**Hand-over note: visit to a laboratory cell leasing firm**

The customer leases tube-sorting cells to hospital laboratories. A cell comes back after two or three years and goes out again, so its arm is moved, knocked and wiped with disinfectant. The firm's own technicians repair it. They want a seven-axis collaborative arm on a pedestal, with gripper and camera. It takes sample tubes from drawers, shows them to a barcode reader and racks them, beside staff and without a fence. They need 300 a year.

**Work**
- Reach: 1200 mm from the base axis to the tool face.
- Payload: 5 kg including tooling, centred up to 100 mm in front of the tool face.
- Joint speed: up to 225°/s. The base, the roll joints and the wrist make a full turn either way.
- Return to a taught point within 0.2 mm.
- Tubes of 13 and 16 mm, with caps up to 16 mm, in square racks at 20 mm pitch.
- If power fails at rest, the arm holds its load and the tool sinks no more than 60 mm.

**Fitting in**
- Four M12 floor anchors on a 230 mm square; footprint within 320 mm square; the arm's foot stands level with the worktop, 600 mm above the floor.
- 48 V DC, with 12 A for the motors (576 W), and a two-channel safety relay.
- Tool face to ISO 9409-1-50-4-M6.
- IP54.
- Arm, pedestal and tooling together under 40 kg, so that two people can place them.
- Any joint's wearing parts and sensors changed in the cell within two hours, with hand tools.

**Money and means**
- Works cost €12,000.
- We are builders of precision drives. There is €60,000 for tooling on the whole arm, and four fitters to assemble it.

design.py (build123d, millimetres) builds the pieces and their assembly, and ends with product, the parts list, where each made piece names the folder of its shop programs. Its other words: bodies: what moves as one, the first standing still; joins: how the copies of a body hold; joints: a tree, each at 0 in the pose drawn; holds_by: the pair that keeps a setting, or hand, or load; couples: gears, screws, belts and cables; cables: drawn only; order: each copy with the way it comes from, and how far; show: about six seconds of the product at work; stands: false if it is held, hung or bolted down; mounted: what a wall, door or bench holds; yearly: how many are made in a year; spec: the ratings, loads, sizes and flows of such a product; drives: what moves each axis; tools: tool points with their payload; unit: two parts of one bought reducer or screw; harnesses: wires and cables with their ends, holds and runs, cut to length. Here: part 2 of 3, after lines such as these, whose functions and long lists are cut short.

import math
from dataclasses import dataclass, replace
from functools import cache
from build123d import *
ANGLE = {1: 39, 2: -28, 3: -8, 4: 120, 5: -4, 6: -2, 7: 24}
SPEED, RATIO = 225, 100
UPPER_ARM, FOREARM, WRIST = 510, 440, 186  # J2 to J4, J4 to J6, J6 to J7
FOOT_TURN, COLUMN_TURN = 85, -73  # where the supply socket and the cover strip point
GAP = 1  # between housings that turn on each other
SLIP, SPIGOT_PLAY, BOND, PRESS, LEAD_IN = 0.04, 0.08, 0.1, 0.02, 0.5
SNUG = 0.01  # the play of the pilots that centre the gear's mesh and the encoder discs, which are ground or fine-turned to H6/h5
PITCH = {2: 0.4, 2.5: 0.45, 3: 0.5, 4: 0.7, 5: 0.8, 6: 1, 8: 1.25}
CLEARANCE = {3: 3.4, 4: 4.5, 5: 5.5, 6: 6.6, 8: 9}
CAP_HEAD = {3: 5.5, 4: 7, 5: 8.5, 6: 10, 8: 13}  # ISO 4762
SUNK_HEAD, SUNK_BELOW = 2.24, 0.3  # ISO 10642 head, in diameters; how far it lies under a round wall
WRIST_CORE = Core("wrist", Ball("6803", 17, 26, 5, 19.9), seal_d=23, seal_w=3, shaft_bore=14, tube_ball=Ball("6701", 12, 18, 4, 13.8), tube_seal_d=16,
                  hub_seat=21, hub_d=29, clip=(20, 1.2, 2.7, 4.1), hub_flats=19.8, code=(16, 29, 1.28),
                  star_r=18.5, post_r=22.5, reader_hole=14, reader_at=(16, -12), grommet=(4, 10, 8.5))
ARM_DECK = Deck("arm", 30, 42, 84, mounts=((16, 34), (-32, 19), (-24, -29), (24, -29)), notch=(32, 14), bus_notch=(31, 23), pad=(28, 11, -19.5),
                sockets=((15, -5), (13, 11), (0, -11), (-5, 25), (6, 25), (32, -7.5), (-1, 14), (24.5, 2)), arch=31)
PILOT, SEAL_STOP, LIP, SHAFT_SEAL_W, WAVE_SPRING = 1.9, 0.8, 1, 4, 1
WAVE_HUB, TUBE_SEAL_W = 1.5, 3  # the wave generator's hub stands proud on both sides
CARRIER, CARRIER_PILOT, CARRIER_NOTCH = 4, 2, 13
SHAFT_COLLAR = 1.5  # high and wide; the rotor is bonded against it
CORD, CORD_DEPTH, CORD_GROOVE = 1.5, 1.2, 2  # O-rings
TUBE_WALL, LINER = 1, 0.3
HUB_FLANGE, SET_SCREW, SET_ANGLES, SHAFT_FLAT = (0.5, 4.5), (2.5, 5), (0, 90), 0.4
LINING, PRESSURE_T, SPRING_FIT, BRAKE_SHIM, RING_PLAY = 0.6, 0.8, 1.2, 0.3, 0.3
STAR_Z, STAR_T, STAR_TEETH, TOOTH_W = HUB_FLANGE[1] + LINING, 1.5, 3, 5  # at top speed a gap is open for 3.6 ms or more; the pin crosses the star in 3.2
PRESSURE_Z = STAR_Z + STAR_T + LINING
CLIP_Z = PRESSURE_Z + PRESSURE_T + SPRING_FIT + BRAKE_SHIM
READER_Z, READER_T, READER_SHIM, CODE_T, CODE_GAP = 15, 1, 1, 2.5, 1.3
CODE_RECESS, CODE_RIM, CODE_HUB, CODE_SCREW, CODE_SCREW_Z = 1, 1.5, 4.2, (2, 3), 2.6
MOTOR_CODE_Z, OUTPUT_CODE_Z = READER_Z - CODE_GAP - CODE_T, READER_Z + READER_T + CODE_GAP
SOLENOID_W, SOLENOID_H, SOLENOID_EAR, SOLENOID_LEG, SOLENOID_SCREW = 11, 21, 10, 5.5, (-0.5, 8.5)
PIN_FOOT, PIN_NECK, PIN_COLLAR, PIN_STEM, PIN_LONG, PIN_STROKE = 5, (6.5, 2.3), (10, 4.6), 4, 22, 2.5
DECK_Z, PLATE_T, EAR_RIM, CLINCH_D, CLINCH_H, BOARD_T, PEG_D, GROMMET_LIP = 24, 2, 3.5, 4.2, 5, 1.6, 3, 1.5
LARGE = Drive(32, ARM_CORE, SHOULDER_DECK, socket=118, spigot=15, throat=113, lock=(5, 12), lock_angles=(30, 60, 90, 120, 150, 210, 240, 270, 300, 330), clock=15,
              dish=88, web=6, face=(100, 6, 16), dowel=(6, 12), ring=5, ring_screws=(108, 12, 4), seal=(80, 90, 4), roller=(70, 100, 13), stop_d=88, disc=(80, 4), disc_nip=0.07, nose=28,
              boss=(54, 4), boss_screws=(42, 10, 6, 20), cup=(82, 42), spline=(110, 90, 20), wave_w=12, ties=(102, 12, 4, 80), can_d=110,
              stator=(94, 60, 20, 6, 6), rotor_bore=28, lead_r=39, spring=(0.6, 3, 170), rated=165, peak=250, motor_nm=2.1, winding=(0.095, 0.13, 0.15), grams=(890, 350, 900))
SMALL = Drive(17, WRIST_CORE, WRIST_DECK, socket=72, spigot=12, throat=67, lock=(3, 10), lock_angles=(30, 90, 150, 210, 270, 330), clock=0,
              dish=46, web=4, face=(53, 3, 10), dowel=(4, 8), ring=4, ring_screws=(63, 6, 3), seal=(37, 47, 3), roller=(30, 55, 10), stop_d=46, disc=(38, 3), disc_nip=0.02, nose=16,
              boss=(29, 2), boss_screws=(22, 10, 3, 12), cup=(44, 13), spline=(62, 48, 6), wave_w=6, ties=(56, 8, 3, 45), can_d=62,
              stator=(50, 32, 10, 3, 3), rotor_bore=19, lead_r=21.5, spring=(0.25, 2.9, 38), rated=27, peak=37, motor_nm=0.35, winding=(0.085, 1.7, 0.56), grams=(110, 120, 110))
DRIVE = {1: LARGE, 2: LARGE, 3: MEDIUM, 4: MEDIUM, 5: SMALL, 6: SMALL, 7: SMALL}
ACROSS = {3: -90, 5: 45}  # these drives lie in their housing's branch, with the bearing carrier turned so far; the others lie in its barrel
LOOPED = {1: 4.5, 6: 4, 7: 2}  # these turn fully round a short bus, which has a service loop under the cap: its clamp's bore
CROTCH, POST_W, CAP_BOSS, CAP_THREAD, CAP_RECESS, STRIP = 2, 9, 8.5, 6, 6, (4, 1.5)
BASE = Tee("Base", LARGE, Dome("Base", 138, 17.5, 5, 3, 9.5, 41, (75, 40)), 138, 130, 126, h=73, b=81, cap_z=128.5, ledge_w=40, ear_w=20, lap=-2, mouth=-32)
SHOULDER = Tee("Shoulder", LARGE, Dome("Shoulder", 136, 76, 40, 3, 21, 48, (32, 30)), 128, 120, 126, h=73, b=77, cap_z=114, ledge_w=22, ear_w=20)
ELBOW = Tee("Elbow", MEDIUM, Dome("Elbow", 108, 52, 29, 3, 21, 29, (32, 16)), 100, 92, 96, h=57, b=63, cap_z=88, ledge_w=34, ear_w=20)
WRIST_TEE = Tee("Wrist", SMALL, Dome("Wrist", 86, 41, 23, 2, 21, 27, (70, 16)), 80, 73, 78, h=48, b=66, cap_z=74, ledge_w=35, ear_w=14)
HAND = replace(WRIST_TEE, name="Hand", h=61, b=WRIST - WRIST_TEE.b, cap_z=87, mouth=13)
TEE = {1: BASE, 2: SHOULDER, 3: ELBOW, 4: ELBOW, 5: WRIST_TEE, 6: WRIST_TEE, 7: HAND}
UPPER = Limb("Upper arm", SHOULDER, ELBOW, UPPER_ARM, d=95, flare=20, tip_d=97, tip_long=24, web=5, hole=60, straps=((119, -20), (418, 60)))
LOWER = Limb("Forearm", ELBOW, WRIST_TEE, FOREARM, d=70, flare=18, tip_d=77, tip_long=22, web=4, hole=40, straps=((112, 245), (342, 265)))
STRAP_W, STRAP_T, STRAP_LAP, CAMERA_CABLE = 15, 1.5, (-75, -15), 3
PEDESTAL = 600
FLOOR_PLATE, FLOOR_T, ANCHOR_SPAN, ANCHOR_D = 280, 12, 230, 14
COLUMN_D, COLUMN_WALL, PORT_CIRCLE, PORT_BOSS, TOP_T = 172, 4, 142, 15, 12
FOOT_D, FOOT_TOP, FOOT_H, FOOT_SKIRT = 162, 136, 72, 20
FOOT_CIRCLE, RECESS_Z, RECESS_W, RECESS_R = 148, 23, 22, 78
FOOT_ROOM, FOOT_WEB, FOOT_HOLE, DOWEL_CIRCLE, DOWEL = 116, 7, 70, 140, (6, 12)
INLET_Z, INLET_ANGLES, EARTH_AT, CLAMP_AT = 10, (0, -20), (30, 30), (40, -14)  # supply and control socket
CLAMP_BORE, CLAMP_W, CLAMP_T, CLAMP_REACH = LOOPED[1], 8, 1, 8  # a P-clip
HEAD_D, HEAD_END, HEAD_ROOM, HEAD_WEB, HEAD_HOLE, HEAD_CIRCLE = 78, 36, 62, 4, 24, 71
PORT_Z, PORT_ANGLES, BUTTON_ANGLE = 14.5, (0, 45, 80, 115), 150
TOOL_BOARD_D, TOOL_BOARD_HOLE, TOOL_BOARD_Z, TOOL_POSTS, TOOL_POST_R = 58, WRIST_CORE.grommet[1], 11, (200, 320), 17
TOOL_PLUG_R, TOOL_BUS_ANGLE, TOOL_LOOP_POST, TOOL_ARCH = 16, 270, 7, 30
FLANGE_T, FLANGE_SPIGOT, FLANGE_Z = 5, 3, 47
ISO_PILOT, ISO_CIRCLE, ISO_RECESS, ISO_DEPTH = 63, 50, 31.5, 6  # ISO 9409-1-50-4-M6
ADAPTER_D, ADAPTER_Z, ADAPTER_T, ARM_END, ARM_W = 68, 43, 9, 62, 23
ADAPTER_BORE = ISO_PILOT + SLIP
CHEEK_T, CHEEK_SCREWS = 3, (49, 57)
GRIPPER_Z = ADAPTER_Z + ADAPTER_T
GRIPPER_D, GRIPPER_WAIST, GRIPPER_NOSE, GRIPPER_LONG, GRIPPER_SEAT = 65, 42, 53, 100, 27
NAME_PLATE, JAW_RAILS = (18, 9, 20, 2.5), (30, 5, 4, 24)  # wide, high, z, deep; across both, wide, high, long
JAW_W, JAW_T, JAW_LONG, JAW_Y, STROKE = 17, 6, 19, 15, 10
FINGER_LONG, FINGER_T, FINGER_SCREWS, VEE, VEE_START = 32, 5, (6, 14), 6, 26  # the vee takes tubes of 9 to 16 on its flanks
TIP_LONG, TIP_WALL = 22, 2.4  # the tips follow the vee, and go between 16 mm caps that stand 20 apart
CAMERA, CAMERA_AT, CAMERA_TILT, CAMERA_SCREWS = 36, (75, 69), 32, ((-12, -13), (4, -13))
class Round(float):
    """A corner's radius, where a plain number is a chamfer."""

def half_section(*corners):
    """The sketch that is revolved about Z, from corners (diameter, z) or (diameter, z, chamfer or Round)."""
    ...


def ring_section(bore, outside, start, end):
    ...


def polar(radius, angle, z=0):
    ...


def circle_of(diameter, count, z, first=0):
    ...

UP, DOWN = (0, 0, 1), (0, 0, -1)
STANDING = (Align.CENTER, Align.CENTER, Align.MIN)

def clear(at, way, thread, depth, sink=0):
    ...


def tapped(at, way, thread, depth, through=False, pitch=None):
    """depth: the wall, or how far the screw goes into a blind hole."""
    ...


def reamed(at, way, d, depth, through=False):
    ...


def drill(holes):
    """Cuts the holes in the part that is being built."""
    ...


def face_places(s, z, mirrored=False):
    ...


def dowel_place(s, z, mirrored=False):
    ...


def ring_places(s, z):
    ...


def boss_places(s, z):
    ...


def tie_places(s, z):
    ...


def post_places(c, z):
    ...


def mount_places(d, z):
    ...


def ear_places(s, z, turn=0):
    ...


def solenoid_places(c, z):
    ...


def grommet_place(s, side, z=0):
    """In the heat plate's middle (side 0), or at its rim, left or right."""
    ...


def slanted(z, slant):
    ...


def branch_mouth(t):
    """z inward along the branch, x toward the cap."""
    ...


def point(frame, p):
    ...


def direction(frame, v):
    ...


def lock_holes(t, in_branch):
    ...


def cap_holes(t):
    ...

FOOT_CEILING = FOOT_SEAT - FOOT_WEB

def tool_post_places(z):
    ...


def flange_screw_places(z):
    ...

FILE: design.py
def adapter_outline():
    with BuildSketch() as outline:
        Circle(ADAPTER_D / 2)
        Rectangle(ARM_END, ARM_W, align=(Align.MIN, Align.CENTER))
        fillet(outline.vertices().group_by(Axis.X)[-2], 7)
    return outline.sketch


def adapter_holes():
    floor = FLANGE_Z - ADAPTER_Z
    return ([clear(p, UP, 6, ADAPTER_T - floor) for p in circle_of(ISO_CIRCLE, 4, floor, 45)] + [reamed((ISO_CIRCLE / 2, 0, floor), UP, DOWEL[0] + SLIP, ADAPTER_T - floor, True)]
            + [tapped((x, -ARM_W / 2, ADAPTER_T / 2), (0, 1, 0), 3, 5) for x in CHEEK_SCREWS])


def make_gripper_adapter():
    floor = FLANGE_Z - ADAPTER_Z
    with BuildPart() as adapter:
        extrude(adapter_outline(), amount=ADAPTER_T)
        revolve(half_section((0, 0), (ADAPTER_BORE + 2 * LEAD_IN, 0), (ADAPTER_BORE, LEAD_IN), (ADAPTER_BORE, floor), (0, floor)), mode=Mode.SUBTRACT)
        drill(adapter_holes())
    return adapter.part


CAMERA_ON_CHEEK = Pos(*CAMERA_AT) * Rot(0, 0, -CAMERA_TILT)
CHEEK_HOLES = [(x, ADAPTER_Z + ADAPTER_T / 2) for x in CHEEK_SCREWS] + [point(CAMERA_ON_CHEEK, p)[:2] for p in CAMERA_SCREWS]


def make_camera_cheek():
    lap = [point(CAMERA_ON_CHEEK, (x, -8))[:2] for x in (13, -CAMERA / 2 - 1)]
    with BuildPart() as cheek:
        with BuildSketch():
            Polygon((CHEEK_SCREWS[0] - 5, ADAPTER_Z - 1), (CAMERA_AT[0], ADAPTER_Z - 1), *lap, (CHEEK_SCREWS[0] - 5, GRIPPER_Z), align=None)
            fillet(vertices(), 3)
            with Locations(CHEEK_HOLES):
                Circle(CLEARANCE[3] / 2, mode=Mode.SUBTRACT)
        extrude(amount=CHEEK_T)
    return cheek.part


def finger_holes():
    return [tapped((x, 0, 0), DOWN, 3, FINGER_T, True) for x in FINGER_SCREWS]


TIP_RIDGE = VEE + TIP_WALL * math.sqrt(2)


def make_finger():
    """Along x from the gripper's nose; z = 0 is its gripping face, with a vee for the sample tube."""
    end, back = JAW_LONG + FINGER_LONG, FINGER_T + JAW_T
    with BuildPart() as finger:
        with BuildSketch(Plane.XZ):
            Polygon((1, 0), (1, -FINGER_T), (JAW_LONG, -FINGER_T), (JAW_LONG, -back), (end, -back), (end, 0), align=None)
        extrude(amount=JAW_W / 2, both=True)
        with BuildSketch(Plane.YZ.offset(VEE_START)):
            Polygon((-VEE, 0), (0, -VEE), (VEE, 0), align=None)
        extrude(amount=FINGER_LONG, mode=Mode.SUBTRACT)
        with Locations((VEE_START, 0, -VEE)):
            Cone(0, VEE, VEE, align=STANDING, mode=Mode.SUBTRACT)
        with BuildSketch(Plane.YZ.offset(end - TIP_LONG)):
            Rectangle(2 * JAW_W, 4 * back)
            RegularPolygon(TIP_RIDGE, 4, mode=Mode.SUBTRACT)
        extrude(amount=TIP_LONG, mode=Mode.SUBTRACT)
        drill(finger_holes())
    return finger.part


# ================================================================ bought parts
def key_socket(across_flats, z, depth):
    with BuildSketch(Plane.XY.offset(z)) as key:
        RegularPolygon(across_flats / 2, 6, major_radius=False)
    extrude(key.sketch, amount=-depth, mode=Mode.SUBTRACT)


def make_cap_screw(d, length):
    with BuildPart() as screw:
        revolve(half_section((0, -length), (d, -length), (d, 0), (CAP_HEAD[d], 0), (CAP_HEAD[d], d, d / 10), (0, d)))
        key_socket({3: 2.5, 4: 3, 5: 4, 6: 5, 8: 6}[d], d, 0.55 * d)
    return screw.part


def make_sunk_screw(d, length):
    with BuildPart() as screw:
        revolve(half_section((0, -length), (d, -length), (d, (1 - SUNK_HEAD) * d / 2), (SUNK_HEAD * d, 0), (0, 0)))
        key_socket({3: 2, 4: 2.5, 5: 3, 8: 5}[d], 0, 0.44 * d)
    return screw.part


def make_button_screw(d, length):
    with BuildPart() as screw:
        revolve(half_section((0, -length), (d, -length), (d, 0), (1.9 * d, 0), (1.9 * d, 0.55 * d, Round(0.47 * d)), (0, 0.55 * d)))
        key_socket({3: 2, 4: 2.5}[d], 0.55 * d, 0.33 * d)
    return screw.part


def make_set_screw(d, length):
    with BuildPart() as screw:
        revolve(half_section((0, -length), (d, -length, 0.4), (d, 0), (0, 0)))
        key_socket({2: 0.9, 2.5: 1.3}[d], 0, 1.2)
    return screw.part


STUD = 6


def spacer_depth(length):
    return min(7, length - 1.2)


def make_spacer(length):
    with BuildPart() as spacer:
        with BuildSketch():
            RegularPolygon(2.5, 6, major_radius=False)
        extrude(amount=length)
        with Locations((0, 0, -STUD)):
            Cylinder(1.5, STUD, align=STANDING)
        with Locations((0, 0, length)):
            Hole(1.5, spacer_depth(length))
    return spacer.part


def make_ring(bore, outside, width):
    """Brake linings, shims, wave springs as fitted and clinch standoffs."""
    with BuildPart() as ring:
        revolve(ring_section(bore, outside, 0, width))
    return ring.part


def make_motor_disc(c):
    """It is bonded to the brake hub's end with retaining compound, and keeps the guide tube's bearing in."""
    (bore, outside, _), seat = c.code, c.hub_seat + SLIP / 2
    with BuildPart() as disc:
        revolve(half_section((seat, 0), (outside, 0), (outside, CODE_T), (bore, CODE_T), (bore, CODE_RECESS), (seat, CODE_RECESS)))
    return disc.part


def code_screw_holes(c):
    return [tapped(polar(c.tube_d / 2 + CODE_SCREW[1], a, CODE_SCREW_Z), polar(-1, a), *CODE_SCREW, True) for a in SET_ANGLES]


def make_output_disc(c):
    """Its hub slides on the guide tube; with the two set screws slack it lifts off, and frees reader and brake."""
    hub = c.tube_d + 2 * CODE_SCREW[1]
    with BuildPart() as disc:
        revolve(half_section((c.tube_d, 0, 0.3), (c.code[1], 0), (c.code[1], CODE_RIM), (hub, CODE_RIM), (hub, CODE_HUB, 0.3), (c.tube_d, CODE_HUB)))
        drill(code_screw_holes(c))
    return disc.part


def make_tube_liner(s):
    """The wires turn in it. Its flare is caught between the guide tube and the flange, and its other end stands over the tube's edge."""
    outside, bore, flare, end = s.core.tube_bore + PRESS, s.core.tube_bore - 2 * LINER, s.core.tube_d - 0.6, s.tube_end
    with BuildPart() as liner:
        revolve(half_section((bore, -LINER, Round(0.5)), (flare, -LINER), (flare, 0), (outside, 0), (outside, end + LINER), (bore, end + LINER, Round(0.2))))
    return liner.part


def make_dowel(d, length):
    with BuildPart() as dowel:
        revolve(half_section((0, 0), (d, 0, d / 10), (d, length, d / 10), (0, length)))
    return dowel.part


def make_ball_ring(ball, outer):
    seat, race = (ball.d, ball.split + SLIP) if outer else (ball.bore, ball.split)
    with BuildPart() as ring:
        track = [(race + 2 * (z == 0), ball.w / 2 + z) for z in (-1, 0, 1)]
        revolve(half_section((seat, 0, 0.3), (race, 0), *track, (race, ball.w), (seat, ball.w, 0.3)))
    return ring.part


def make_roller_ring(s, outer):
    bore, outside, width = s.roller
    race, side = (bore + outside) / 2, 1 if outer else -1
    seat, lip, vee = outside if outer else bore, race + side * SLIP, width / 4
    with BuildPart() as ring:
        revolve(half_section((seat, 0, LEAD_IN), (lip + side, 0), (lip + side, vee), (lip, vee), (lip, width - vee), (lip + side, width - vee), (lip + side, width), (seat, width, LEAD_IN)))
    return ring.part


def make_lip_seal(bore, outside, width):
    wall = min(1, (outside - bore) / 6)
    with BuildPart() as seal:
        revolve(half_section((bore + 1.5 * wall, 0), (outside, 0), (outside, width), (outside - 2 * wall, width), (outside - 2 * wall, 1), (bore + 2.5 * wall, 1),
                             (bore + 1.5 * wall, width - 0.4), (bore, width - 0.4), (bore, width - 1.4)))
    return seal.part


def o_ring_bore(s):
    return s.socket - 2 * CORD


def make_o_ring(s):
    with BuildPart() as ring:
        Torus((o_ring_bore(s) + CORD) / 2, CORD / 2)
    return ring.part


def make_circlip(c):
    groove, thick, wide, lug = c.clip
    with BuildPart() as clip:
        with BuildSketch():
            Circle(groove / 2 + wide)
            with Locations([((groove + lug) / 2 - 0.5, side * (lug + 1.5) / 2) for side in (1, -1)]):
                Circle(lug / 2)
                Circle(lug / 4, mode=Mode.SUBTRACT)
            Circle(groove / 2, mode=Mode.SUBTRACT)
            Rectangle(groove, 1, align=(Align.MIN, Align.CENTER), mode=Mode.SUBTRACT)
        extrude(amount=thick)
    return clip.part


def make_brake_washer(c, thick):
    """A lining, the shim, or the room that the wave spring takes as fitted."""
    return make_ring(c.hub_seat + RING_PLAY, c.hub_d, thick)


CUP_WALL, MESH_PLAY = 0.6, 0.1


def make_flexspline(s):
    (d, long), (boss, thick) = s.cup, s.boss
    with BuildPart() as cup:
        revolve(half_section((s.nose, 0), (boss, 0), (boss, 1), (d, 1, Round(1.2)), (d, long), (d - 2 * CUP_WALL, long), (d - 2 * CUP_WALL, 1 + CUP_WALL, Round(0.6)),
                             (boss, 1 + CUP_WALL), (boss, thick), (s.nose, thick)))
        drill([clear(p, DOWN, s.boss_screws[2], thick) for p in boss_places(s, thick)])
    return cup.part


def make_circular_spline(s):
    outside, pilot, width = s.spline
    bore, pilot, proud = s.cup[0] + MESH_PLAY, pilot - SNUG, PILOT - 0.2
    with BuildPart() as spline:
        revolve(half_section((bore, -proud), (pilot, -proud, 0.2), (pilot, 0), (outside, 0), (outside, width), (pilot, width), (pilot, width + proud, 0.2), (bore, width + proud)))
        drill([clear(p, DOWN, s.ties[2], width) for p in tie_places(s, width)])
    return spline.part


def make_wave_generator(s):
    """Its hub is ordered with a seat for the guide tube's seal."""
    bore, outside, w = s.core.journal - 1, s.cup[0] - 2 * CUP_WALL - MESH_PLAY, s.wave_w
    hub, seal, seat = bore + 6, s.core.tube_seal_d, TUBE_SEAL_W - WAVE_HUB
    with BuildPart() as wave:
        revolve(half_section((seal, -WAVE_HUB, 0.3), (hub, -WAVE_HUB), (hub, 0), (outside, 0, LEAD_IN), (outside, w), (hub, w), (hub, w + WAVE_HUB), (seal, w + WAVE_HUB)))
        revolve(ring_section(0, bore, seat, w + WAVE_HUB), mode=Mode.SUBTRACT)
        for z in (0, w - 1):  # the gap between the rings of its thin ball bearing
            revolve(ring_section(outside - 2 * w, outside - 3, z, z + 1), mode=Mode.SUBTRACT)
    return wave.part


def make_stator(s):
    outside, bore, stack, rear, front = s.stator
    with BuildPart() as stator:
        revolve(ring_section(bore, outside, 0, stack))
        revolve(half_section((bore + 2, -front, Round(1)), (outside - 3, -front, Round(1)), (outside - 3, stack + rear, Round(1)), (bore + 2, stack + rear, Round(1))))
    return stator.part


def make_rotor(s):
    _, bore, stack, *_ = s.stator
    with BuildPart() as rotor:
        revolve(ring_section(s.rotor_bore, bore - 1, 0, stack))
        if s.overhang:  # its hub is ordered with a recess for the shaft's collar
            revolve(ring_section(0, s.rotor_bore + 2 * SHAFT_COLLAR + 1, 0, s.overhang), mode=Mode.SUBTRACT)
    return rotor.part


def make_solenoid():
    """It stands on two legs over the pin's collar. The pin's axis is z; x points away from the motor shaft."""
    (x, y), floor = SOLENOID_SCREW, PIN_COLLAR[1] + PIN_STROKE
    with BuildPart() as solenoid:
        with Locations((0, 0, floor)):
            Box(SOLENOID_W, SOLENOID_W, SOLENOID_H - floor, align=STANDING)
        with BuildSketch(Plane.XY.offset(floor)):
            with Locations((x, 0)):
                SlotCenterToCenter(2 * y, SOLENOID_LEG, rotation=90)
        extrude(amount=SOLENOID_EAR - floor)
        with Locations((x, y), (x, -y)):
            Cylinder(SOLENOID_LEG / 2, floor, align=STANDING)
        drill([clear((x, side * y, SOLENOID_EAR), DOWN, 3, SOLENOID_EAR) for side in (1, -1)])
        Cylinder(PIN_STEM / 2 + 0.05, SOLENOID_H - 0.5, align=STANDING, mode=Mode.SUBTRACT)
    return solenoid.part


def make_brake_pin():
    """Its foot runs in the bearing carrier and its stem in the solenoid; the star's teeth strike the collar between them, whose edge is square so that they can't throw it back."""
    (collar, high), foot, low = PIN_COLLAR, PIN_FOOT - SLIP, -CARRIER - CARRIER_PILOT
    with BuildPart() as pin:
        revolve(half_section((0, low), (foot, low, 0.3), (foot, 0), (PIN_NECK[0], 0), PIN_NECK, (collar, PIN_NECK[1]), (collar, high),
                             (PIN_STEM, high), (PIN_STEM, low + PIN_LONG), (0, low + PIN_LONG)))
    return pin.part


def make_grommet(c, guide=False):
    bore, hole, lip = c.grommet[2 if guide else 0], c.grommet[1], GROMMET_LIP
    rim, edge = hole + 2, Round(0.8)
    with BuildPart() as grommet:
        revolve(half_section((bore, -lip, edge), (rim, -lip, edge), (rim, 0), (hole, 0), (hole, PLATE_T), (rim, PLATE_T), (rim, PLATE_T + lip, edge), (bore, PLATE_T + lip, edge)))
    return grommet.part


def clamp_eye(bore):
    return 0, -CLAMP_REACH, bore / 2 + CLAMP_T


def make_cable_clamp(bore, thread):
    """Its tab lies on z = 0 round the screw; the bundle runs along x."""
    with BuildPart() as clamp:
        with BuildSketch(Plane.YZ):
            with Locations((-CLAMP_REACH, 0)):
                Rectangle(CLAMP_REACH + CLAMP_W / 2, 2 * CLAMP_T, align=Align.MIN)
            with Locations(clamp_eye(bore)[1:]):
                Circle(bore / 2 + CLAMP_T)
                Circle(bore / 2, mode=Mode.SUBTRACT)
        extrude(amount=CLAMP_W / 2, both=True)
        drill([clear((0, 0, 2 * CLAMP_T), DOWN, thread, 2 * CLAMP_T)])
    return clamp.part


def make_thermal_pad(d):
    with BuildPart() as pad:
        Box(*d.pad[:2], CLINCH_H - PLATE_T, align=STANDING)  # the transistors press 1 mm into it
    return pad.part


def make_cap_seal(t):
    with BuildPart() as seal:
        revolve(ring_section(t.d, t.d + 2 * STRIP[1], -t.d, t.d))
        split(bisect_by=slanted(0.5, t.cap.slant), keep=Keep.TOP)
        split(bisect_by=slanted(0.5 + STRIP[0], t.cap.slant), keep=Keep.BOTTOM)
    return seal.part


def make_strap(limb):
    r, cable = limb.d / 2, CAMERA_CABLE / 2
    with BuildPart() as strap:
        with BuildSketch():
            Polygon((0, 0), *(polar(2 * r, a)[:2] for a in STRAP_LAP), align=None)  # its end laps over
            Circle(r + 2 * STRAP_T, mode=Mode.INTERSECT)
            Circle(r + STRAP_T)
            with Locations((r + cable, 0)):
                Circle(cable + STRAP_T)
                Circle(cable, mode=Mode.SUBTRACT)
                Rectangle(2 * cable, 2 * cable, align=(Align.MAX, Align.CENTER), mode=Mode.SUBTRACT)
            Circle(r, mode=Mode.SUBTRACT)
        extrude(amount=STRAP_W / 2, both=True)
    return strap.part


SOCKET_THREAD, SOCKET_OUT = 7, 6


def make_panel_socket(d, poles=4):
    """Screws into a wall at z = 0; its contacts lie in a round recess."""
    with BuildPart() as socket:
        revolve(half_section((0, -SOCKET_THREAD), (d, -SOCKET_THREAD), (d, 0), (d + 2.5, 0), (d + 2.5, 2, 0.4), (d, 2), (d, SOCKET_OUT), (d - 2, SOCKET_OUT), (d - 2, 1), (0, 1)))
        with Locations([*circle_of(0.4 * d, 4, 1, 45), (0, 0, 1)][:poles]):
            Hole(0.5, 4)
    return socket.part


def make_guide_button():
    with BuildPart() as button:
        revolve(half_section((0, -SOCKET_THREAD), (8, -SOCKET_THREAD), (8, 0), (12, 0), (12, 1.5, 0.5), (8, 1.5), (8, 3, Round(1)), (0, 3)))
    return button.part


PLUG_OUT, PLUG_LEG = 13, 13


def make_angled_plug():
    """Stands on a socket's wall; the cable leaves along x."""
    with BuildPart() as plug:
        revolve(half_section((0, 1), (6, 1), (6, SOCKET_OUT), (8, SOCKET_OUT), (8, PLUG_OUT + 4, 1), (0, PLUG_OUT + 4)))
        with Locations(Plane((0, 0, PLUG_OUT), z_dir=(1, 0, 0))):
            Cone(3.4, 2.4, PLUG_LEG, align=STANDING)
    return plug.part


RACK, PINION_D, GUIDE_LIP = (6, 8, 26), 8, 3  # a jaw's rack in the gripper's guide: wide, high, long


def make_gripper():
    with BuildPart() as gripper:
        revolve(half_section((0, 0), (GRIPPER_D, 0, 1), (GRIPPER_D, 30, Round(12)), (GRIPPER_WAIST, 45, Round(14)), (GRIPPER_WAIST, 64, Round(12)),
                             (GRIPPER_NOSE, 73, Round(8)), (GRIPPER_NOSE, GRIPPER_LONG, Round(4)), (0, GRIPPER_LONG)))
        with BuildSketch(Plane.XY.offset(GRIPPER_SEAT)):
            with PolarLocations(ISO_CIRCLE / 2 + 5, 4, 45):
                SlotCenterToCenter(10, 11)
        extrude(amount=GRIPPER_LONG, mode=Mode.SUBTRACT)
        drill([clear(p, DOWN, 6, GRIPPER_SEAT) for p in circle_of(ISO_CIRCLE, 4, GRIPPER_SEAT, 45)] + [reamed((ISO_CIRCLE / 2, 0, 0), UP, DOWEL[0] + SLIP, 4)])
        with BuildSketch(Plane.XZ):  # the jaws' guide
            with Locations((0, GRIPPER_LONG - GUIDE_LIP - RACK[1] / 2)):
                Rectangle(2 * RACK[0] + PINION_D + 0.1, RACK[1] + 0.1)
            with Locations((0, GRIPPER_LONG)):
                Rectangle(PINION_D + RACK[0] + 0.1, RACK[1])
        extrude(amount=JAW_Y + JAW_T + 2, both=True, mode=Mode.SUBTRACT)
        with Locations((0, 0, GRIPPER_LONG - GUIDE_LIP)):
            Hole(PINION_D / 2, 2 * RACK[1])
        with BuildSketch(Plane.XY.offset(GRIPPER_LONG)):  # a rail on each side of the jaws
            with GridLocations(JAW_RAILS[0] - JAW_RAILS[1], 0, 2, 1):
                RectangleRounded(JAW_RAILS[1], JAW_RAILS[3], 1.5)
        extrude(amount=JAW_RAILS[2], taper=10)
        with BuildSketch(Plane.XZ.offset(GRIPPER_D / 2)):  # the name plate's recess
            with Locations((0, NAME_PLATE[2])):
                RectangleRounded(*NAME_PLATE[:2], 1)
        extrude(amount=-NAME_PLATE[3], mode=Mode.SUBTRACT)
    return gripper.part


def make_gripper_jaw():
    """z = 0 is the gripper's nose."""
    with BuildPart() as jaw:
        with Locations((PINION_D / 2, JAW_Y + JAW_T, -GUIDE_LIP)):
            Box(RACK[0], RACK[2], RACK[1], align=(Align.MIN, Align.MAX, Align.MAX))
            Box(RACK[0] / 2, JAW_T, GUIDE_LIP + 1, align=(Align.MIN, Align.MAX, Align.MIN))
        with Locations((0, JAW_Y, JAW_LONG)):
            Box(JAW_W, JAW_T, JAW_LONG - 0.5, align=(Align.CENTER, Align.MIN, Align.MAX))
        drill([clear((0, JAW_Y + JAW_T, z), (0, -1, 0), 3, JAW_T, SUNK_HEAD * 3) for z in FINGER_SCREWS])
    return jaw.part


def make_camera():
    """Its side with the socket lies on z = 0; it looks along y."""
    with BuildPart() as camera:
        with BuildSketch():
            RectangleRounded(CAMERA, CAMERA, 2.5)
        extrude(amount=-ARM_W)
        chamfer(camera.edges().filter_by(Plane.XY), 0.8)
        revolve(half_section((0, 0), (14, 0), (14, 2, 0.5), (7, 2), (7, 6, 1), (0, 6)))
        with Locations([Plane((x, CAMERA / 2, -ARM_W / 2), z_dir=(0, 1, 0)) for x in (-9, 9)]):
            CounterSinkHole(3, 5, 2.5)  # lenses
        with Locations(*CAMERA_SCREWS):
            Hole(1.5, 7)
    return camera.part


# ================================================================ where the axes lie
def along_branch(t):
    return Pos(0, 0, t.h) * Rot(0, 90, 0)


def against_branch(t):
    """From a frame whose z runs into the branch, at the barrel's axis, to the housing's own."""
    return Plane((0, 0, 0), x_dir=DOWN, z_dir=(-1, 0, 0)).location * Pos(0, 0, -t.h)


FLIP = Rot(180, 0, 0)
FACE_TO_FACE = Pos(0, 0, -GAP) * FLIP
COLUMN_AT = Rot(0, 0, COLUMN_TURN)
FOOT_AT = Pos(0, 0, PEDESTAL) * Rot(0, 0, FOOT_TURN)
HOUSING_AT = {1: FOOT_AT * Pos(0, 0, FOOT_H + GAP) * Rot(0, 0, 180 + ANGLE[1])}
HOUSING_AT[2] = HOUSING_AT[1] * branch_mouth(BASE) * FACE_TO_FACE * Rot(0, 0, -ANGLE[2])
UPPER_AT = HOUSING_AT[2] * along_branch(SHOULDER)
HOUSING_AT[3] = UPPER_AT * Pos(0, 0, UPPER_ARM) * Rot(0, 0, ANGLE[3]) * against_branch(ELBOW)
HOUSING_AT[4] = HOUSING_AT[3] * FACE_TO_FACE * Rot(0, 0, 180 + ANGLE[4])
LOWER_AT = HOUSING_AT[4] * along_branch(ELBOW)
HOUSING_AT[5] = LOWER_AT * Pos(0, 0, FOREARM) * Rot(0, 0, 180 + ANGLE[5]) * against_branch(WRIST_TEE)
HOUSING_AT[6] = HOUSING_AT[5] * FACE_TO_FACE * Rot(0, 0, 180 + ANGLE[6])

HOUSING_AT[7] = HOUSING_AT[6] * along_branch(WRIST_TEE) * Pos(0, 0, WRIST) * Rot(0, 0, 90) * against_branch(HAND)

DRIVE_AT = {n: at * (branch_mouth(TEE[n]) if n in ACROSS else Pos(0, 0, TEE[n].mouth) * Rot(0, 0, 180)) for n, at in HOUSING_AT.items()}
SENSE = {n: -1 if n in (2, 7) else 1 for n in ANGLE}  # an axis's positive turn, about its drive's z
OUTPUT_AT = {n: at * Rot(0, 0, -ANGLE[n] * (-1 if n == 2 else 1)) for n, at in DRIVE_AT.items()}
TOOL_AT = OUTPUT_AT[7] * Rot(0, 0, 180) * Pos(0, 0, SMALL.flange_face) * FLIP
CHEEK_AT = TOOL_AT * Pos(0, -ARM_W / 2, 0) * Rot(90, 0, 0)
BACK_AT = {n: at * Pos(0, 0, DRIVE[n].back) * Rot(0, 0, ACROSS.get(n, -DRIVE[n].deck.turn)) for n, at in DRIVE_AT.items()}
PLATE_AT = {n: at * Pos(0, 0, TEE[n].ledge_z) * Rot(0, 0, 180 * (n in ACROSS) - DRIVE[n].deck.turn) for n, at in HOUSING_AT.items()}
INLET_AT = [FOOT_AT * Rot(0, 0, a) * Pos(FOOT_D / 2, 0, INLET_Z) * Rot(0, 90, 0) for a in INLET_ANGLES]
CLAMP_FRAME = FOOT_AT * Pos(*CLAMP_AT, FOOT_CEILING) * FLIP


def port_at(angle):
    """On the tool head's wall: z outward, x toward the tool."""
    return TOOL_AT * Plane(polar(HEAD_D / 2, angle, PORT_Z), x_dir=UP, z_dir=polar(1, angle)).location


# ================================================================ the list of pieces
PIECES, PLACES, JOINS, GROUPS = {}, {}, [], []
BODIES = {"base": []}
LINK = ["base", *(f"link {n}" for n in ANGLE)]
BLACK, BRIGHT, PALE = "#1b1b1c paint", "aluminium", "#dcdad6 paint"
WROUGHT, STRONG, CAST, EXTRUDED, SHEET = (f"aluminium {grade}" for grade in ("6061-T6", "7075-T6", "A356", "6063-T6", "5052-H32"))


def made(name, material, finish):
    PIECES[name] = {"folder": name.lower().replace(" ", "_"), "material": material, "finish": finish}
    return name


def bought(name, sold_as, **more):
    PIECES[name] = {"bought": sold_as, **more}
    return name


def thread(male, d, start, end, pitch=None):
    return {"male": male, "d": d, "pitch": pitch or PITCH[d], "from": start, "to": end}


def screw(kind, d, length):
    return bought(f"{kind} screw M{d}x{length}", {"Cap": "ISO4762", "Sunk": "ISO10642", "Button": "ISO7380"}[kind] + f" M{d}x{length}", finish="blackened steel")


def spacer(length):
    return bought(f"Spacer M3x{length}", f"hexagon spacer M3 x {length}, male and female", material="brass", finish="brass",
                  threads=[thread(True, 3, (0, 0, 0), (0, 0, -STUD)), thread(False, 3, (0, 0, length), (0, 0, length - spacer_depth(length)))])


def o_ring(s):
    return bought(f"O ring {s.size}", f"ORING {o_ring_bore(s)}x{CORD}")


def dowel(d, length):
    return bought("Dowel" if (d, length) == DOWEL else f"Dowel {d}x{length}", f"ISO2338 {d}x{length}")


def put(piece, at, body):
    """Places one more copy of the piece and gives its name."""
    PLACES.setdefault(piece, []).append(at)
    name = f"{piece}-{len(PLACES[piece])}"
    BODIES.setdefault(body, []).append(name)
    return name


def fit(copies, frame, way=UP, travel=40):
    return {"put": [copies] if isinstance(copies, str) else copies, "from": direction(frame, way), "travel": travel}


def first(copy):
    return {"put": [copy]}


def group(name, *steps):
    GROUPS.append({"group": name, "steps": list(steps)})
    return "@" + name


def join(one, other, how):
    JOINS.append([one, other, how])


def fasten(piece, frame, places, body, way=UP, travel=30):
    """One step that drives like screws or spacers from one side."""
    return fit([put(piece, frame * Plane(p, z_dir=way).location, body) for p in places], frame, way, travel)


def lock(n, in_branch):
    """The steps that drive the radial screws round one of a housing's sockets."""
    return [fasten(screw("Sunk", *DRIVE[n].lock), HOUSING_AT[n], [Vector(h.at) + Vector(h.way) * SUNK_BELOW], bodies_of(n)[0], tuple(-Vector(h.way)), 20)
            for h in lock_holes(TEE[n], in_branch)]


PART = {n: {} for n in ANGLE}  # the copies of each joint that drives, couples and wires name


def bodies_of(n):
    """The bodies that carry a joint's housing, output and rotor. Only J7 has its housing on the near side."""
    return (LINK[6], LINK[7], "rotor 7") if n == 7 else (LINK[n], LINK[n - 1], f"rotor {n}")


def gear_set(s, part, share):
    """Drawn round and without teeth; the bolt circles are ordered to suit"""
    return bought(f"{part} {s.size}", f"strain wave reducer set, size {s.size}, {RATIO}:1, cup {s.cup[1]} long, hollow", material="steel", finish="steel", grams=round(share * s.grams[0]))


def ball_bearing(ball, sold_as, at, outer_body, inner_body, **more):
    return [put(bought(f"Bearing {ball.name} {ring}", sold_as, **more), at, body) for ring, body in (("outer", outer_body), ("inner", inner_body))]


def grommet(c, guide=False):
    return bought(f"{'Guide grommet' if guide else 'Grommet'} {c.name}", f"slit cable grommet, bore {c.grommet[2 if guide else 0]}, for a hole of {c.grommet[1]} in sheet up to {PLATE_T} mm",
                  material="silicone", finish="black rubber")


def p_clip(name, bore, thread):
    return bought(name, f"P-clip for {bore} mm, M{thread}", material="PA6", finish="black plastic")


def lip_seal(name, bore, outside, width):
    """Drawn as fitted; free, its rim is larger and its lip tighter"""
    return bought(name, f"radial lip seal {bore} x {outside} x {width}, NBR", material="rubber NBR", finish="black rubber")


def wave_spring(name, bore, outside):
    return bought(name, f"wave spring washer {bore} x {outside}, 2 high when free", material="spring steel", finish="blackened steel", flexible=True)


def build_gear(n):
    s, at, out, p = DRIVE[n], DRIVE_AT[n], OUTPUT_AT[n], PART[n]
    fixed, turning, _ = bodies_of(n)
    roller = "crossed roller bearing {} x {} x {}".format(*s.roller)
    case = put(made(f"Gear case {s.size}", STRONG, BRIGHT), at, fixed)
    outer, inner = (put(bought(f"Output bearing {s.size} {ring}", roller, material="steel", finish="steel", grams=round(share * s.grams[1])), at * Pos(0, 0, s.ring), body)
                    for ring, share, body in (("outer", 0.55, fixed), ("inner", 0.45, turning)))
    flange = put(made(f"Output flange {s.size}", STRONG, "grey anodised aluminium"), out, turning)
    p["tube"] = put(made(f"Guide tube {s.size}", "alloy steel 42CrMo4", "steel"), out, turning)
    liner = put(bought(f"Tube liner {s.size}", f"PTFE sleeving {s.core.tube_bore} x {LINER}, {s.tube_end + 2 * LINER:.1f} long, one end flared", material="PTFE", finish="white plastic"), out, turning)
    join(liner, p["tube"], "press")  # drawn as fitted; free, it is 0.2 larger
    tube = group(f"J{n} guide tube", first(p["tube"]), fit(liner, at, DOWN, 150))
    ring = put(made(f"Seal ring {s.size}", WROUGHT, BRIGHT), at, fixed)
    seal = put(lip_seal(f"Output seal {s.size}", *s.seal), at, fixed)
    p["flexspline"] = put(gear_set(s, "Flexspline", 0.15), out * Pos(0, 0, s.cup_start), turning)
    join(p["tube"], flange, "press")
    join(inner, flange, "press")
    join(seal, ring, "press")
    cords = [put(o_ring(s), at * Pos(0, 0, s.ring - CORD_GROOVE / 2), fixed)]
    if n != 7:
        cords.append(put(o_ring(s), out * Pos(0, 0, -GAP - 1.5 * CORD_GROOVE), turning))
    pins = []
    if n % 2:  # the outputs that are screwed on their face
        pins = [put(dowel(*s.dowel), out * Pos(dowel_place(s, s.flange_face - s.dowel[1] / 2)), turning)]
        join(*pins, flange, "press")
    return group(f"J{n} gear", first(case), fit([outer, inner], at, DOWN), fit(ring, at, DOWN),
                 fasten(screw("Sunk", s.ring_screws[2], 2 * s.ring), at, ring_places(s, 0), fixed, DOWN), fit(seal, at, DOWN), fit(flange, at, DOWN), fit(cords, at, DOWN),
                 fit(put(made(f"Bearing disc {s.size}", "steel C45", "blackened steel"), out * Pos(0, 0, s.roller_end), turning), at), fit(p["flexspline"], at),
                 fasten(screw("Cap", *s.boss_screws[2:]), out, boss_places(s, s.cup_start + s.boss[1]), turning, travel=70),
                 fit(tube, at, travel=80), fit(put(gear_set(s, "Circular spline", 0.55), at * Pos(0, 0, s.case_end), fixed), at), *(fit(pin, at, DOWN) for pin in pins))


def build_motor(n):
    s, c, at, p = DRIVE[n], DRIVE[n].core, DRIVE_AT[n], PART[n]
    fixed, _, fast = bodies_of(n)
    motor = f"frameless brushless motor {s.stator[0]} x {s.stator[2]}, 48 V, {s.motor_nm} N m at {s.amps} A, 3750 rpm, " + "{} N m/A, {} ohm hot, {} mH".format(*s.winding)
    can = put(made(f"Motor can {s.size}", WROUGHT, BRIGHT), at, fixed)
    seal = put(lip_seal(f"Shaft seal {c.name}", c.journal, c.seal_d, c.seal_w), at * Pos(0, 0, s.gear_end + PILOT + SEAL_STOP + c.seal_w) * FLIP, fixed)
    front, rear = (ball_bearing(c.ball, f"BEARING {c.ball.name}", at * Pos(0, 0, z), fixed, fast) for z in (s.front_ball, s.rear_ball))
    p["stator"] = put(bought(f"Stator {s.size}", motor, material="steel", finish="copper", grams=round(0.7 * s.grams[2])), at * Pos(0, 0, s.stack_start), fixed)
    p["rotor"] = put(bought(f"Rotor {s.size}", motor, material="steel", finish="blackened steel", grams=round(0.3 * s.grams[2])), at * Pos(0, 0, s.stack_start), fast)
    p["shaft"] = put(made(f"Motor shaft {s.size}", "alloy steel 42CrMo4", "steel"), at, fast)
    p["wave"] = put(gear_set(s, "Wave generator", 0.3), at * Pos(0, 0, s.gear_end - s.wave_w), fast)
    tube_seal = put(lip_seal(f"Tube seal {c.name}", c.tube_d, c.tube_seal_d, TUBE_SEAL_W), at * Pos(0, 0, s.wave_start + TUBE_SEAL_W) * FLIP, fast)
    # the glue is retaining compound, which the peak torque loads with under 1 of its 20 N/mm2
    for one, other, how in ((seal, can, "press"), (p["stator"], can, "glue"), (p["rotor"], p["shaft"], "glue"), (p["wave"], p["shaft"], "press"),
                            (tube_seal, p["wave"], "press"), (front[0], can, "glue"), (front[1], p["shaft"], "press"), (rear[1], p["shaft"], "press")):
        join(one, other, how)
    rotor = group(f"J{n} rotor", first(p["shaft"]), fit(p["rotor"], at, travel=50), fit(rear, at), fit(front, at, DOWN))
    return group(f"J{n} motor", first(can), fit(seal, at, travel=60), fit(p["stator"], at, travel=60), fit(rotor, at, travel=70), fit(p["wave"], at, DOWN), fit(tube_seal, at, DOWN))


def code_disc(name, bore, high, c, **more):
    return bought(name, f"magnetic nonius encoder disc {bore} x {c.code[1]} x {high}, 32 and 31 pole pairs of {c.code[2]}, on a steel hub", material="steel", finish="dark grey plastic", **more)


def build_brake(n):
    """The hub with its slipping star, the guide tube's bearing and the motor's encoder disc. It is exchanged as one."""
    s, c, p, back = DRIVE[n], DRIVE[n].core, PART[n], DRIVE_AT[n] * Pos(0, 0, DRIVE[n].back)
    (_, turning, fast), size = bodies_of(n), f"{c.hub_seat + RING_PLAY} x {c.hub_d}"
    hub = put(made(f"Brake hub {c.name}", "steel C45", "blackened steel"), back, fast)
    lining = bought(f"Brake lining {c.name}", f"dry friction washer {size} x {LINING}, aramid in phenolic resin, friction 0.30 to 0.45", material="phenolic laminate", finish="#5a4630 plastic")
    linings = [put(lining, back * Pos(0, 0, z), fast) for z in (STAR_Z - LINING, STAR_Z + STAR_T)]
    p["star"] = put(made(f"Brake star {c.name}", "stainless spring steel 301", "steel"), BACK_AT[n] * Pos(0, 0, STAR_Z), f"star {n}")
    ring = put(made(f"Pressure ring {c.name}", "stainless spring steel 301", "steel"), back * Pos(0, 0, PRESSURE_Z), fast)
    spring = put(bought(f"Brake spring {s.size}", "wave spring washer {} x {}, three waves, {} high when free, {} N at {}".format(size, *s.spring, SPRING_FIT),
                        material="spring steel", finish="blackened steel", flexible=True), back * Pos(0, 0, PRESSURE_Z + PRESSURE_T), fast)
    shim = put(bought(f"Brake shim {c.name}", f"shim ring {size} x {BRAKE_SHIM}, picked from 0.1 to 0.6", material="steel", finish="steel"), back * Pos(0, 0, CLIP_Z - BRAKE_SHIM), fast)
    p["lining"] = linings[1]
    clip = put(bought(f"Circlip {c.name}", f"circlip DIN 471 {c.hub_seat} x {c.clip[1]}", material="spring steel", finish="blackened steel", flexible=True), back * Pos(0, 0, CLIP_Z), fast)
    bearing = ball_bearing(c.tube_ball, "sealed ball bearing {0.name}, {0.bore} x {0.d} x {0.w}".format(c.tube_ball), back * Pos(0, 0, MOTOR_CODE_Z + CODE_RECESS - c.tube_ball.w),
                           fast, turning, material="steel", finish="steel")
    disc = put(code_disc(f"Motor encoder ring {c.name}", c.code[0], CODE_T, c), back * Pos(0, 0, MOTOR_CODE_Z), fast)
    join(disc, hub, "glue")
    join(linings[0], hub, "glue")
    join(linings[1], ring, "glue")
    lined = group(f"J{n} pressure ring", first(ring), fit(linings[1], back, DOWN))
    return group(f"J{n} brake", first(hub), *(fit(copy, back) for copy in (linings[0], p["star"], lined, spring, shim, clip, bearing, disc)))


def build_drive(n):
    """Gear and motor, closed by the carrier, with brake and encoders on its back. All that lies behind the carrier comes off by its screws."""
    s, c, p, back = DRIVE[n], DRIVE[n].core, PART[n], BACK_AT[n]
    fixed, turning, fast = bodies_of(n)
    gear, motor, brake = build_gear(n), build_motor(n), build_brake(n)
    set_screw = bought("Set screw", "ISO4026 M{}x{}".format(*SET_SCREW), finish="blackened steel")
    set_screws = [fasten(set_screw, DRIVE_AT[n], [polar(c.journal / 2 - SHAFT_FLAT + SET_SCREW[1], a, s.back + sum(HUB_FLANGE) / 2)], fast, polar(1, a), 8) for a in SET_ANGLES]
    ring_at, ring_holes = back * Pos(0, 0, OUTPUT_CODE_Z), code_screw_holes(c)
    ring_threads = [thread(False, h.tap, h.at, tuple(Vector(h.at) + Vector(h.way) * h.depth)) for h in ring_holes]
    slow_ring = put(code_disc(f"Output encoder ring {c.name}", c.tube_d, CODE_HUB, c, threads=ring_threads), ring_at, turning)
    ring_screw = bought("Encoder set screw", "ISO4026 M{}x{}".format(*CODE_SCREW), finish="blackened steel")
    ring_screws = [fasten(ring_screw, ring_at, [h.at], turning, tuple(-Vector(h.way)), 8) for h in ring_holes]
    shim = bought("Reader shim", f"shim washer DIN 988 3 x 6 x {READER_SHIM}, picked from 0.4 to 1.6", material="steel", finish="steel")
    unit = ("push solenoid 12 V with a conical pole and hardened locking pin; warm, 0.5 A for 0.1 s pulls in with 0.95 N rising to 3 N, and 1 W holds 2.4 N; "
            "return spring of 0.6 N rising to 1.8 N")
    solenoid_at = back * Rot(0, 0, -90) * Pos(c.pin_r, 0, 0)
    p["solenoid"] = put(bought("Brake solenoid", unit, material="steel", finish="#2a55a8 plastic", grams=13), solenoid_at, fixed)
    p["pin"] = put(bought("Brake pin", unit, material="steel", finish="steel"), solenoid_at, f"pin {n}")
    p["reader"] = put(made(f"Encoder board {c.name}", "FR4", "green plastic"), back * Pos(0, 0, READER_Z), fixed)
    return group(f"J{n} drive", first(gear), fit(motor, back, travel=110),
                 fit(put(wave_spring(f"Preload spring {c.name}", c.ball.d - 4, c.ball.d), back * Pos(0, 0, -LIP - WAVE_SPRING), fixed), back),
                 fit(put(made(f"Bearing carrier {s.size}", WROUGHT, BRIGHT), back, fixed), back),
                 fasten(screw("Cap", *s.ties[2:]), back, tie_places(s, 0), fixed, travel=100), fit(brake, back), *set_screws,
                 fit([p["solenoid"], p["pin"]], back), fasten(screw("Cap", 3, 16), back, solenoid_places(c, SOLENOID_EAR), fixed),
                 fasten(shim, back, post_places(c, 0), fixed), fasten(spacer(READER_Z - READER_SHIM), back, post_places(c, READER_SHIM), fixed), fit(p["reader"], back),
                 fasten(screw("Button", 3, 6), back, post_places(c, READER_Z + READER_T), fixed), fit(slow_ring, back), *ring_screws)


def fit_loop_clamp(n, end, frame, at, post, body, inward=True):
    """A post in place of one of a board's screws, and on it the clamp of joint n's service loop."""
    top = frame * Pos(at) * Pos(0, 0, post) * Rot(0, 0, math.degrees(math.atan2(at[1], at[0])) + (-90 if inward else 90))
    clamp = put(p_clip(f"Loop clamp J{n}", LOOPED[n], 3), top, body)
    PART[n][end] = clamp, top
    return [fasten(spacer(post), frame, [at], body), fit(clamp, top), fasten(screw("Button", 3, 6), top, [(0, 0, 2 * CLAMP_T)], body)]


def fit_deck(n):
    """The steps that put heat plate and drive board into a housing."""
    s, d, p, at, body = DRIVE[n], DRIVE[n].deck, PART[n], PLATE_AT[n], bodies_of(n)[0]
    p["plate"] = put(made(f"Heat plate {d.name}", SHEET, BRIGHT), at, body)
    studs = [put(bought("Clinch standoff", f"STANDOFF M3x{CLINCH_H}"), at * Pos(q), body) for q in mount_places(d, 0)]
    pad = put(bought("Thermal pad" if d is ARM_DECK else f"Thermal pad {d.name}", "soft self-adhesive thermal gap pad {} x {} x 3".format(*d.pad), material="silicone", finish="grey rubber"),
              at * Pos(0, d.pad[2], PLATE_T), body)
    p["board"] = put(made(f"Drive board {d.name}", "FR4", "green plastic"), at * Pos(0, 0, CLINCH_H), body)
    for stud in studs:
        join(stud, p["plate"], "press")
    join(pad, p["plate"], "glue")
    p["grommets"] = {side: put(grommet(s.core, n in LOOPED and not side), at * Pos(grommet_place(s, side)), body) for side in (1, -1 if n in ACROSS else 0)}
    plate = group(f"J{n} heat plate", first(p["plate"]), fit(studs, at, DOWN), fit(pad, at))
    mounts = mount_places(d, CLINCH_H + BOARD_T)
    clamp = fit_loop_clamp(n, "loop", at, mounts.pop(d.loop[0]), d.loop[1], body) if n in LOOPED else []
    return [fit(plate, at, travel=70), fasten(screw("Button", 3, 8), at, ear_places(s, PLATE_T, d.turn), body), fit(p["board"], at, travel=70),
            fasten(screw("Button", 3, 6), at, mounts, body), *clamp]


def build_joint(n, deck=True):
    """A housing with its drive, still open."""
    drive = build_drive(n)
    PART[n]["housing"] = put(made(f"{TEE[n].name} housing", CAST, BLACK), HOUSING_AT[n], bodies_of(n)[0])
    return group(f"J{n}", first(PART[n]["housing"]), fit(drive, DRIVE_AT[n], DOWN, 160), *lock(n, n in ACROSS), *(fit_deck(n) if deck else []))


def close_joint(n):
    t, body, at = TEE[n], bodies_of(n)[0], HOUSING_AT[n] * Pos(0, 0, TEE[n].cap_z)
    if t is BASE:
        seal = put(made("Base gasket", "foam", "black rubber"), at * slanted(t.lap, t.cap.slant).location, body)
    else:
        seal = put(bought(f"{t.cap.name} cap seal", "self-adhesive closed-cell EPDM foam strip {} x {}".format(*STRIP), material="foam", finish="black rubber"), at, body)
        join(seal, PART[n]["housing"], "glue")
    return [fit(list(PART[n]["grommets"].values()), at, travel=60), fit(seal, at, travel=90), fit(put(made(f"{t.cap.name} cap", CAST, BLACK), at, body), at, travel=90),
            fasten(screw("Cap", 3, t.cap.screws[1]), at, [h.at for h in cap_holes(t)], body, travel=60)]


def build_limb(limb, at, n):
    """The tube is bonded to its collars in a jig that clocks them, and then screwed to the roll joint at its tip with a long driver."""
    s, body, tip_at = DRIVE[n], LINK[n - 1], OUTPUT_AT[n] * FACE_TO_FACE
    joint = build_joint(n)
    root = put(made(f"{limb.name} root collar", WROUGHT, BRIGHT), at * Pos(0, 0, limb.root.b), body)
    tube = put(made(f"{limb.name} tube", WROUGHT, PALE), at * Pos(0, 0, limb.start), body)
    tip = put(made(f"{limb.name} tip collar", WROUGHT, BRIGHT), tip_at, body)
    join(root, tube, "glue")
    join(tip, tube, "glue")
    bonded = group(f"{limb.name} bonding", first(tip), fit(tube, tip_at), fit(root, tip_at))
    return group(limb.name, first(joint), fit(bonded, tip_at), fasten(screw("Cap", *s.face[1:]), tip_at, face_places(s, s.spigot + limb.web, True), body, travel=limb.length),
                 fit(put(o_ring(limb.root.drive), at * Pos(0, 0, limb.root.b - 1.5 * CORD_GROOVE), body), tip_at))


def build_pedestal():
    at, top = COLUMN_AT * Pos(0, 0, FLOOR_T), COLUMN_AT * Pos(0, 0, PEDESTAL - TOP_T)
    plate = put(made("Top plate", WROUGHT, BRIGHT), top, "base")
    dowels = [put(dowel(*DOWEL), FOOT_AT * Pos(p), "base") for p in circle_of(DOWEL_CIRCLE, 2, -DOWEL[1] / 2, 90)]
    for pin in dowels:
        join(pin, plate, "press")  # m6 pins, drawn at their nominal size
    return group("pedestal", first(put(made("Column", EXTRUDED, BRIGHT), at, "base")), fit(put(made("Floor plate", WROUGHT, BRIGHT), COLUMN_AT, "base"), at, DOWN),
                 fasten(screw("Sunk", 8, 30), COLUMN_AT, circle_of(PORT_CIRCLE, 4, SUNK_BELOW, 45), "base", DOWN, 40),
                 fit(put(made("Cover strip", EXTRUDED, BRIGHT), at, "base"), at, travel=PEDESTAL), fit(plate, at),
                 fasten(screw("Sunk", 8, 30), top, circle_of(PORT_CIRCLE, 4, TOP_T - SUNK_BELOW, 45), "base", travel=40), fit(dowels, at))


def panel_part(name, sold_as, d, grams):
    return bought(name, sold_as, material="brass", finish="nickel", grams=grams, threads=[thread(True, d, (0, 0, 0), (0, 0, -SOCKET_THREAD), 1)])


def build_base():
    joint = build_joint(1)
    sockets = [panel_part("Supply socket", "M12 power panel socket, L-coded, 5 poles, 63 V 16 A, with solder cups", 12, 9),
               panel_part("Control socket", "M12 panel socket, A-coded, 5 poles, 60 V 4 A, with solder cups", 12, 9)]
    clamp = p_clip("Cable clamp", CLAMP_BORE, 4)
    return group("base joint", first(joint), fit(put(made("Foot", WROUGHT, BRIGHT), FOOT_AT, "base"), FOOT_AT, DOWN, 60),
                 fasten(screw("Cap", *LARGE.face[1:]), FOOT_AT, face_places(LARGE, FOOT_CEILING), "base", DOWN, 45),
                 *(fit(put(socket, at, "base"), at) for socket, at in zip(sockets, INLET_AT)),
                 fit(put(clamp, CLAMP_FRAME, "base"), CLAMP_FRAME), fasten(screw("Button", 4, 8), CLAMP_FRAME, [(0, 0, 2 * CLAMP_T)], "base"),
                 fasten(screw("Button", 4, 6), FOOT_AT, [(*EARTH_AT, FOOT_CEILING)], "base", DOWN))


def build_hand():
    """J7 with the tool head, and the coupler in its branch. Its barrel stays empty above the drive until the bus has come through the branch."""
    joint, body, mouth = build_joint(7, deck=False), LINK[7], HOUSING_AT[7] * branch_mouth(HAND)
    kinds = [panel_part("IO socket", "M8 panel socket, 4 poles, with leads", 8, 4)] * 3 + [
        panel_part("Ethernet socket", "M8 panel socket, D-coded, with leads", 8, 4), panel_part("Guide button", "sealed push button M8, 24 V, with leads", 8, 4)]
    board_at = TOOL_AT * Pos(0, 0, TOOL_BOARD_Z)
    PART[7]["tool grommet"] = put(grommet(WRIST_CORE, True), board_at, body)
    post, *mounts = tool_post_places(TOOL_BOARD_Z + BOARD_T)
    return group("hand", first(joint), fit(put(made("Tool head", WROUGHT, BRIGHT), TOOL_AT, body), TOOL_AT),
                 fasten(screw("Cap", *SMALL.face[1:]), TOOL_AT, face_places(SMALL, HEAD_WEB, True), body, travel=50),
                 fasten(spacer(TOOL_BOARD_Z - HEAD_WEB), TOOL_AT, tool_post_places(HEAD_WEB), body, travel=50),
                 fit(put(made("Tool board", "FR4", "green plastic"), board_at, body), TOOL_AT),
                 fasten(screw("Button", 3, 6), TOOL_AT, mounts, body, travel=40), *fit_loop_clamp(7, "tool loop", TOOL_AT, post, TOOL_LOOP_POST, body, inward=False),
                 *(fit(put(kind, port_at(a), body), port_at(a)) for kind, a in zip(kinds, (*PORT_ANGLES, BUTTON_ANGLE))),
                 fit(group("coupler", first(put(made("Wrist coupler", WROUGHT, BRIGHT), mouth, LINK[6])),
                           *(fit(put(o_ring(SMALL), mouth * Pos(0, 0, side * 1.5 * CORD_GROOVE), LINK[6]), mouth, (0, 0, side)) for side in (1, -1))), mouth, DOWN),
                 *lock(7, True))


def fit_tooling():
    body, unit = LINK[7], "parallel gripper with 24 V servo motor, power-off holding brake, rack and pinion, 60 N"
    jaw_at = {f"jaw {k}": TOOL_AT * Pos(0, 0, GRIPPER_Z + GRIPPER_LONG) * Rot(0, 0, turn) for k, turn in ((1, 0), (2, 180))}
    jaw = bought("Gripper jaw", unit, material="steel", finish="steel", grams=25)
    steps = [{"put": [put(bought("Gripper", unit, material="aluminium", finish=BLACK, grams=650), TOOL_AT * Pos(0, 0, GRIPPER_Z), body), *(put(jaw, at, b) for b, at in jaw_at.items()),
                      put(bought("Gripper pinion", unit, material="steel", finish="steel", grams=6), jaw_at["jaw 1"] * Pos(0, 0, -GUIDE_LIP - 2 * RACK[1]), "pinion")]}]
    for b, at in jaw_at.items():
        finger_at = at * Plane((0, JAW_Y - FINGER_T, 0), x_dir=UP, z_dir=(0, -1, 0)).location
        steps += [fit(put(made("Finger", WROUGHT, BRIGHT), finger_at, b), at), fasten(screw("Sunk", 3, 10), at, [(0, JAW_Y + JAW_T, z) for z in FINGER_SCREWS], b, (0, 1, 0))]
    camera = bought("Camera", "3D camera, 5 V USB", material="aluminium", finish="#1f3f86 paint", grams=55,
                    threads=[thread(False, 3, (*p, 0), (*p, -7)) for p in CAMERA_SCREWS])
    flange = put(made("Tool flange", STRONG, BRIGHT), TOOL_AT * Pos(0, 0, HEAD_END), body)
    pin = put(dowel(*DOWEL), TOOL_AT * Pos(ISO_CIRCLE / 2, 0, FLANGE_Z - DOWEL[1] / 2 + 1), body)
    plug = put(bought("Gripper plug", "M8 angled plug, 4 poles", material="TPU", finish="black plastic", grams=6), port_at(PORT_ANGLES[0]), body)
    join(pin, flange, "press")
    join(plug, "IO socket-1", "press")  # it is held by its coupling nut
    return [fit(PART[7]["tool grommet"], TOOL_AT), fit(flange, TOOL_AT), fasten(screw("Sunk", 3, 12), TOOL_AT, flange_screw_places(HEAD_END + FLANGE_T), body), fit(pin, TOOL_AT),
            fit(put(made("Gripper adapter", WROUGHT, BRIGHT), TOOL_AT * Pos(0, 0, ADAPTER_Z), body), TOOL_AT), fit(group("gripper", *steps), TOOL_AT),
            fasten(bought("Gripper screw", "ISO4762 M6x40", finish="zinc steel"), TOOL_AT, circle_of(ISO_CIRCLE, 4, GRIPPER_Z + GRIPPER_SEAT, 45), body, travel=120),
            fit(put(made("Camera cheek", SHEET, BRIGHT), CHEEK_AT, body), CHEEK_AT), fasten(bought("Cheek screw", "ISO7380 M3x8", finish="zinc steel"), CHEEK_AT, [(*p, CHEEK_T) for p in CHEEK_HOLES[:2]], body),
            fit(put(camera, CHEEK_AT * CAMERA_ON_CHEEK, body), CHEEK_AT, DOWN), fasten("Cheek screw", CHEEK_AT, [(*p, CHEEK_T) for p in CHEEK_HOLES[2:]], body),
            fit(plug, port_at(PORT_ANGLES[0]))]


STRAP_AT = [(limb, at * Pos(0, 0, z) * Rot(0, 0, angle), body) for limb, at, body in ((UPPER, UPPER_AT, LINK[2]), (LOWER, LOWER_AT, LINK[4])) for z, angle in limb.straps]


def fit_straps():
    steps = []
    for limb, at, body in STRAP_AT:
        strap = put(bought(f"{limb.name} strap", f"hook-and-loop cable strap, {STRAP_W} wide, for {limb.d} mm", material="fabric", finish="black fabric"), at, body)
        join(strap, f"{limb.name} tube-1", "tie")
        steps.append({"put": [strap], "in_place": "wound"})
    return steps


def bolt_foot():
    """Each bolt is brought in from the side, under the base housing."""
    bolt = bought("Foot bolt", "ISO4762 M8x35", finish="zinc steel")
    return [{"put": [put(bolt, FOOT_AT * Pos(polar(FOOT_CIRCLE / 2, a, RECESS_Z)), "base")], "path": [(0, 0, 37), direction(FOOT_AT, polar(60, a))]} for a in range(45, 360, 90)]


STEPS = [first(build_pedestal()), fit(build_base(), FOOT_AT), *bolt_foot(),
         fit(build_joint(2), DRIVE_AT[2]), *lock(1, True), fit(build_limb(UPPER, UPPER_AT, 3), UPPER_AT), *lock(2, True),
         fit(build_joint(4), DRIVE_AT[4]), *lock(3, False), fit(build_limb(LOWER, LOWER_AT, 5), LOWER_AT), *lock(4, True),
         fit(build_joint(6), DRIVE_AT[6]), *lock(5, False), fit(build_hand(), HOUSING_AT[6], (1, 0, 0)), *lock(6, True), *fit_deck(7),
         *(step for n in ANGLE for step in close_joint(n)), *fit_tooling(), *fit_straps()]


# ================================================================ wiring
# Rails, all 48 V from the cabinet:
#   +48V feeds the bridges, through the contactors and a 12 A fuse, and comes back on GND: three AWG20 each way as far as J4, and behind a 10 A fuse there
#     four AWG24, each wire on a contact of its own. The controller shares the 576 W out; J1 and J2 don't have top speed and rated torque together.
#   AUX, fused at 1 A, stays on in a stop. It gives each drive board 5 V (encoders) and 3.3 V (controller), and the tool board 24 V, 0.6 A and 3.3 V.
#   RETURN lies in the same plugs as AUX and CAN. Each drive board ties it to GND through a 0.1 A resettable fuse, which keeps motor current out of it.
#     The CAN transceivers bear 58 V either way, so no open plug or wire harms them.
#   SAFE_A, fused at 1 A, is the only source of each drive board's 12 V, 0.6 A (gate drivers, brake). SAFE_B, fused at 0.1 A, enables that converter.
#     They come from the safety relay's two channels, through different sockets, and in no plug lie next to AUX or to each other.
#   Electrolytics on the shoulder boards damp AUX and SAFE_A as the cabinet switches them on.
# Stop button and door switch: the drives brake for 0.5 s; then the relay opens both channels and the contactors. Either channel alone kills gates and brake coils,
#   whatever the controllers do. Each board reads both channels and its 12 V back; before each start the cabinet opens them in turn, and stays off if one is live.
# Brakes are released one after another: the motor takes the load and turns the star's tooth off the pin, then the solenoid pulls.
# Freeing a person without mains: while the cabinet's release button is held, its battery feeds all rails, +48V too. The brakes are released as above, and the
#   motors carry the arm's weight while it is led away by hand. With no power at all, 400 N at the tool of the stretched arm makes the stars slip.
# Braking energy: a comparator on each shoulder board switches a resistor across +48V above 52.5 V; the cabinet's chopper, set to 50 V, takes long descents.
# Turns: each controller keeps its count in flash; without AUX the brake holds the joint.
# Drive board: J1 and J2 power, J3 motor on the bridge, J4 encoders, each on its own clock and data line, J5 brake solenoid on its switch,
#   J6 and J7 AUX, RETURN, CAN and both stop channels, J8 fused power for the wrist.
# Tool board: J1 AUX, RETURN and CAN, J2 gripper, J3 and J4 free ports, J5 Ethernet, bridged to CAN for commands only, J6 guiding button.
#   J2 to J4 have 24 V and GND on like pins. J5 has a fifth, empty way, so that the Ethernet plug fits none of them.
@dataclass(frozen=True)
class Rail:
    """The motors' supply, shared among thin wires, which bear more twist than one thick one."""
    gauge: int
    plus: tuple  # contacts
    minus: tuple
    fuse: float


ARM_RAIL, WRIST_RAIL = Rail(20, (4, 5, 6), (1, 2, 3), 12), Rail(24, (2, 4, 6, 8), (1, 3, 5, 7), 10)
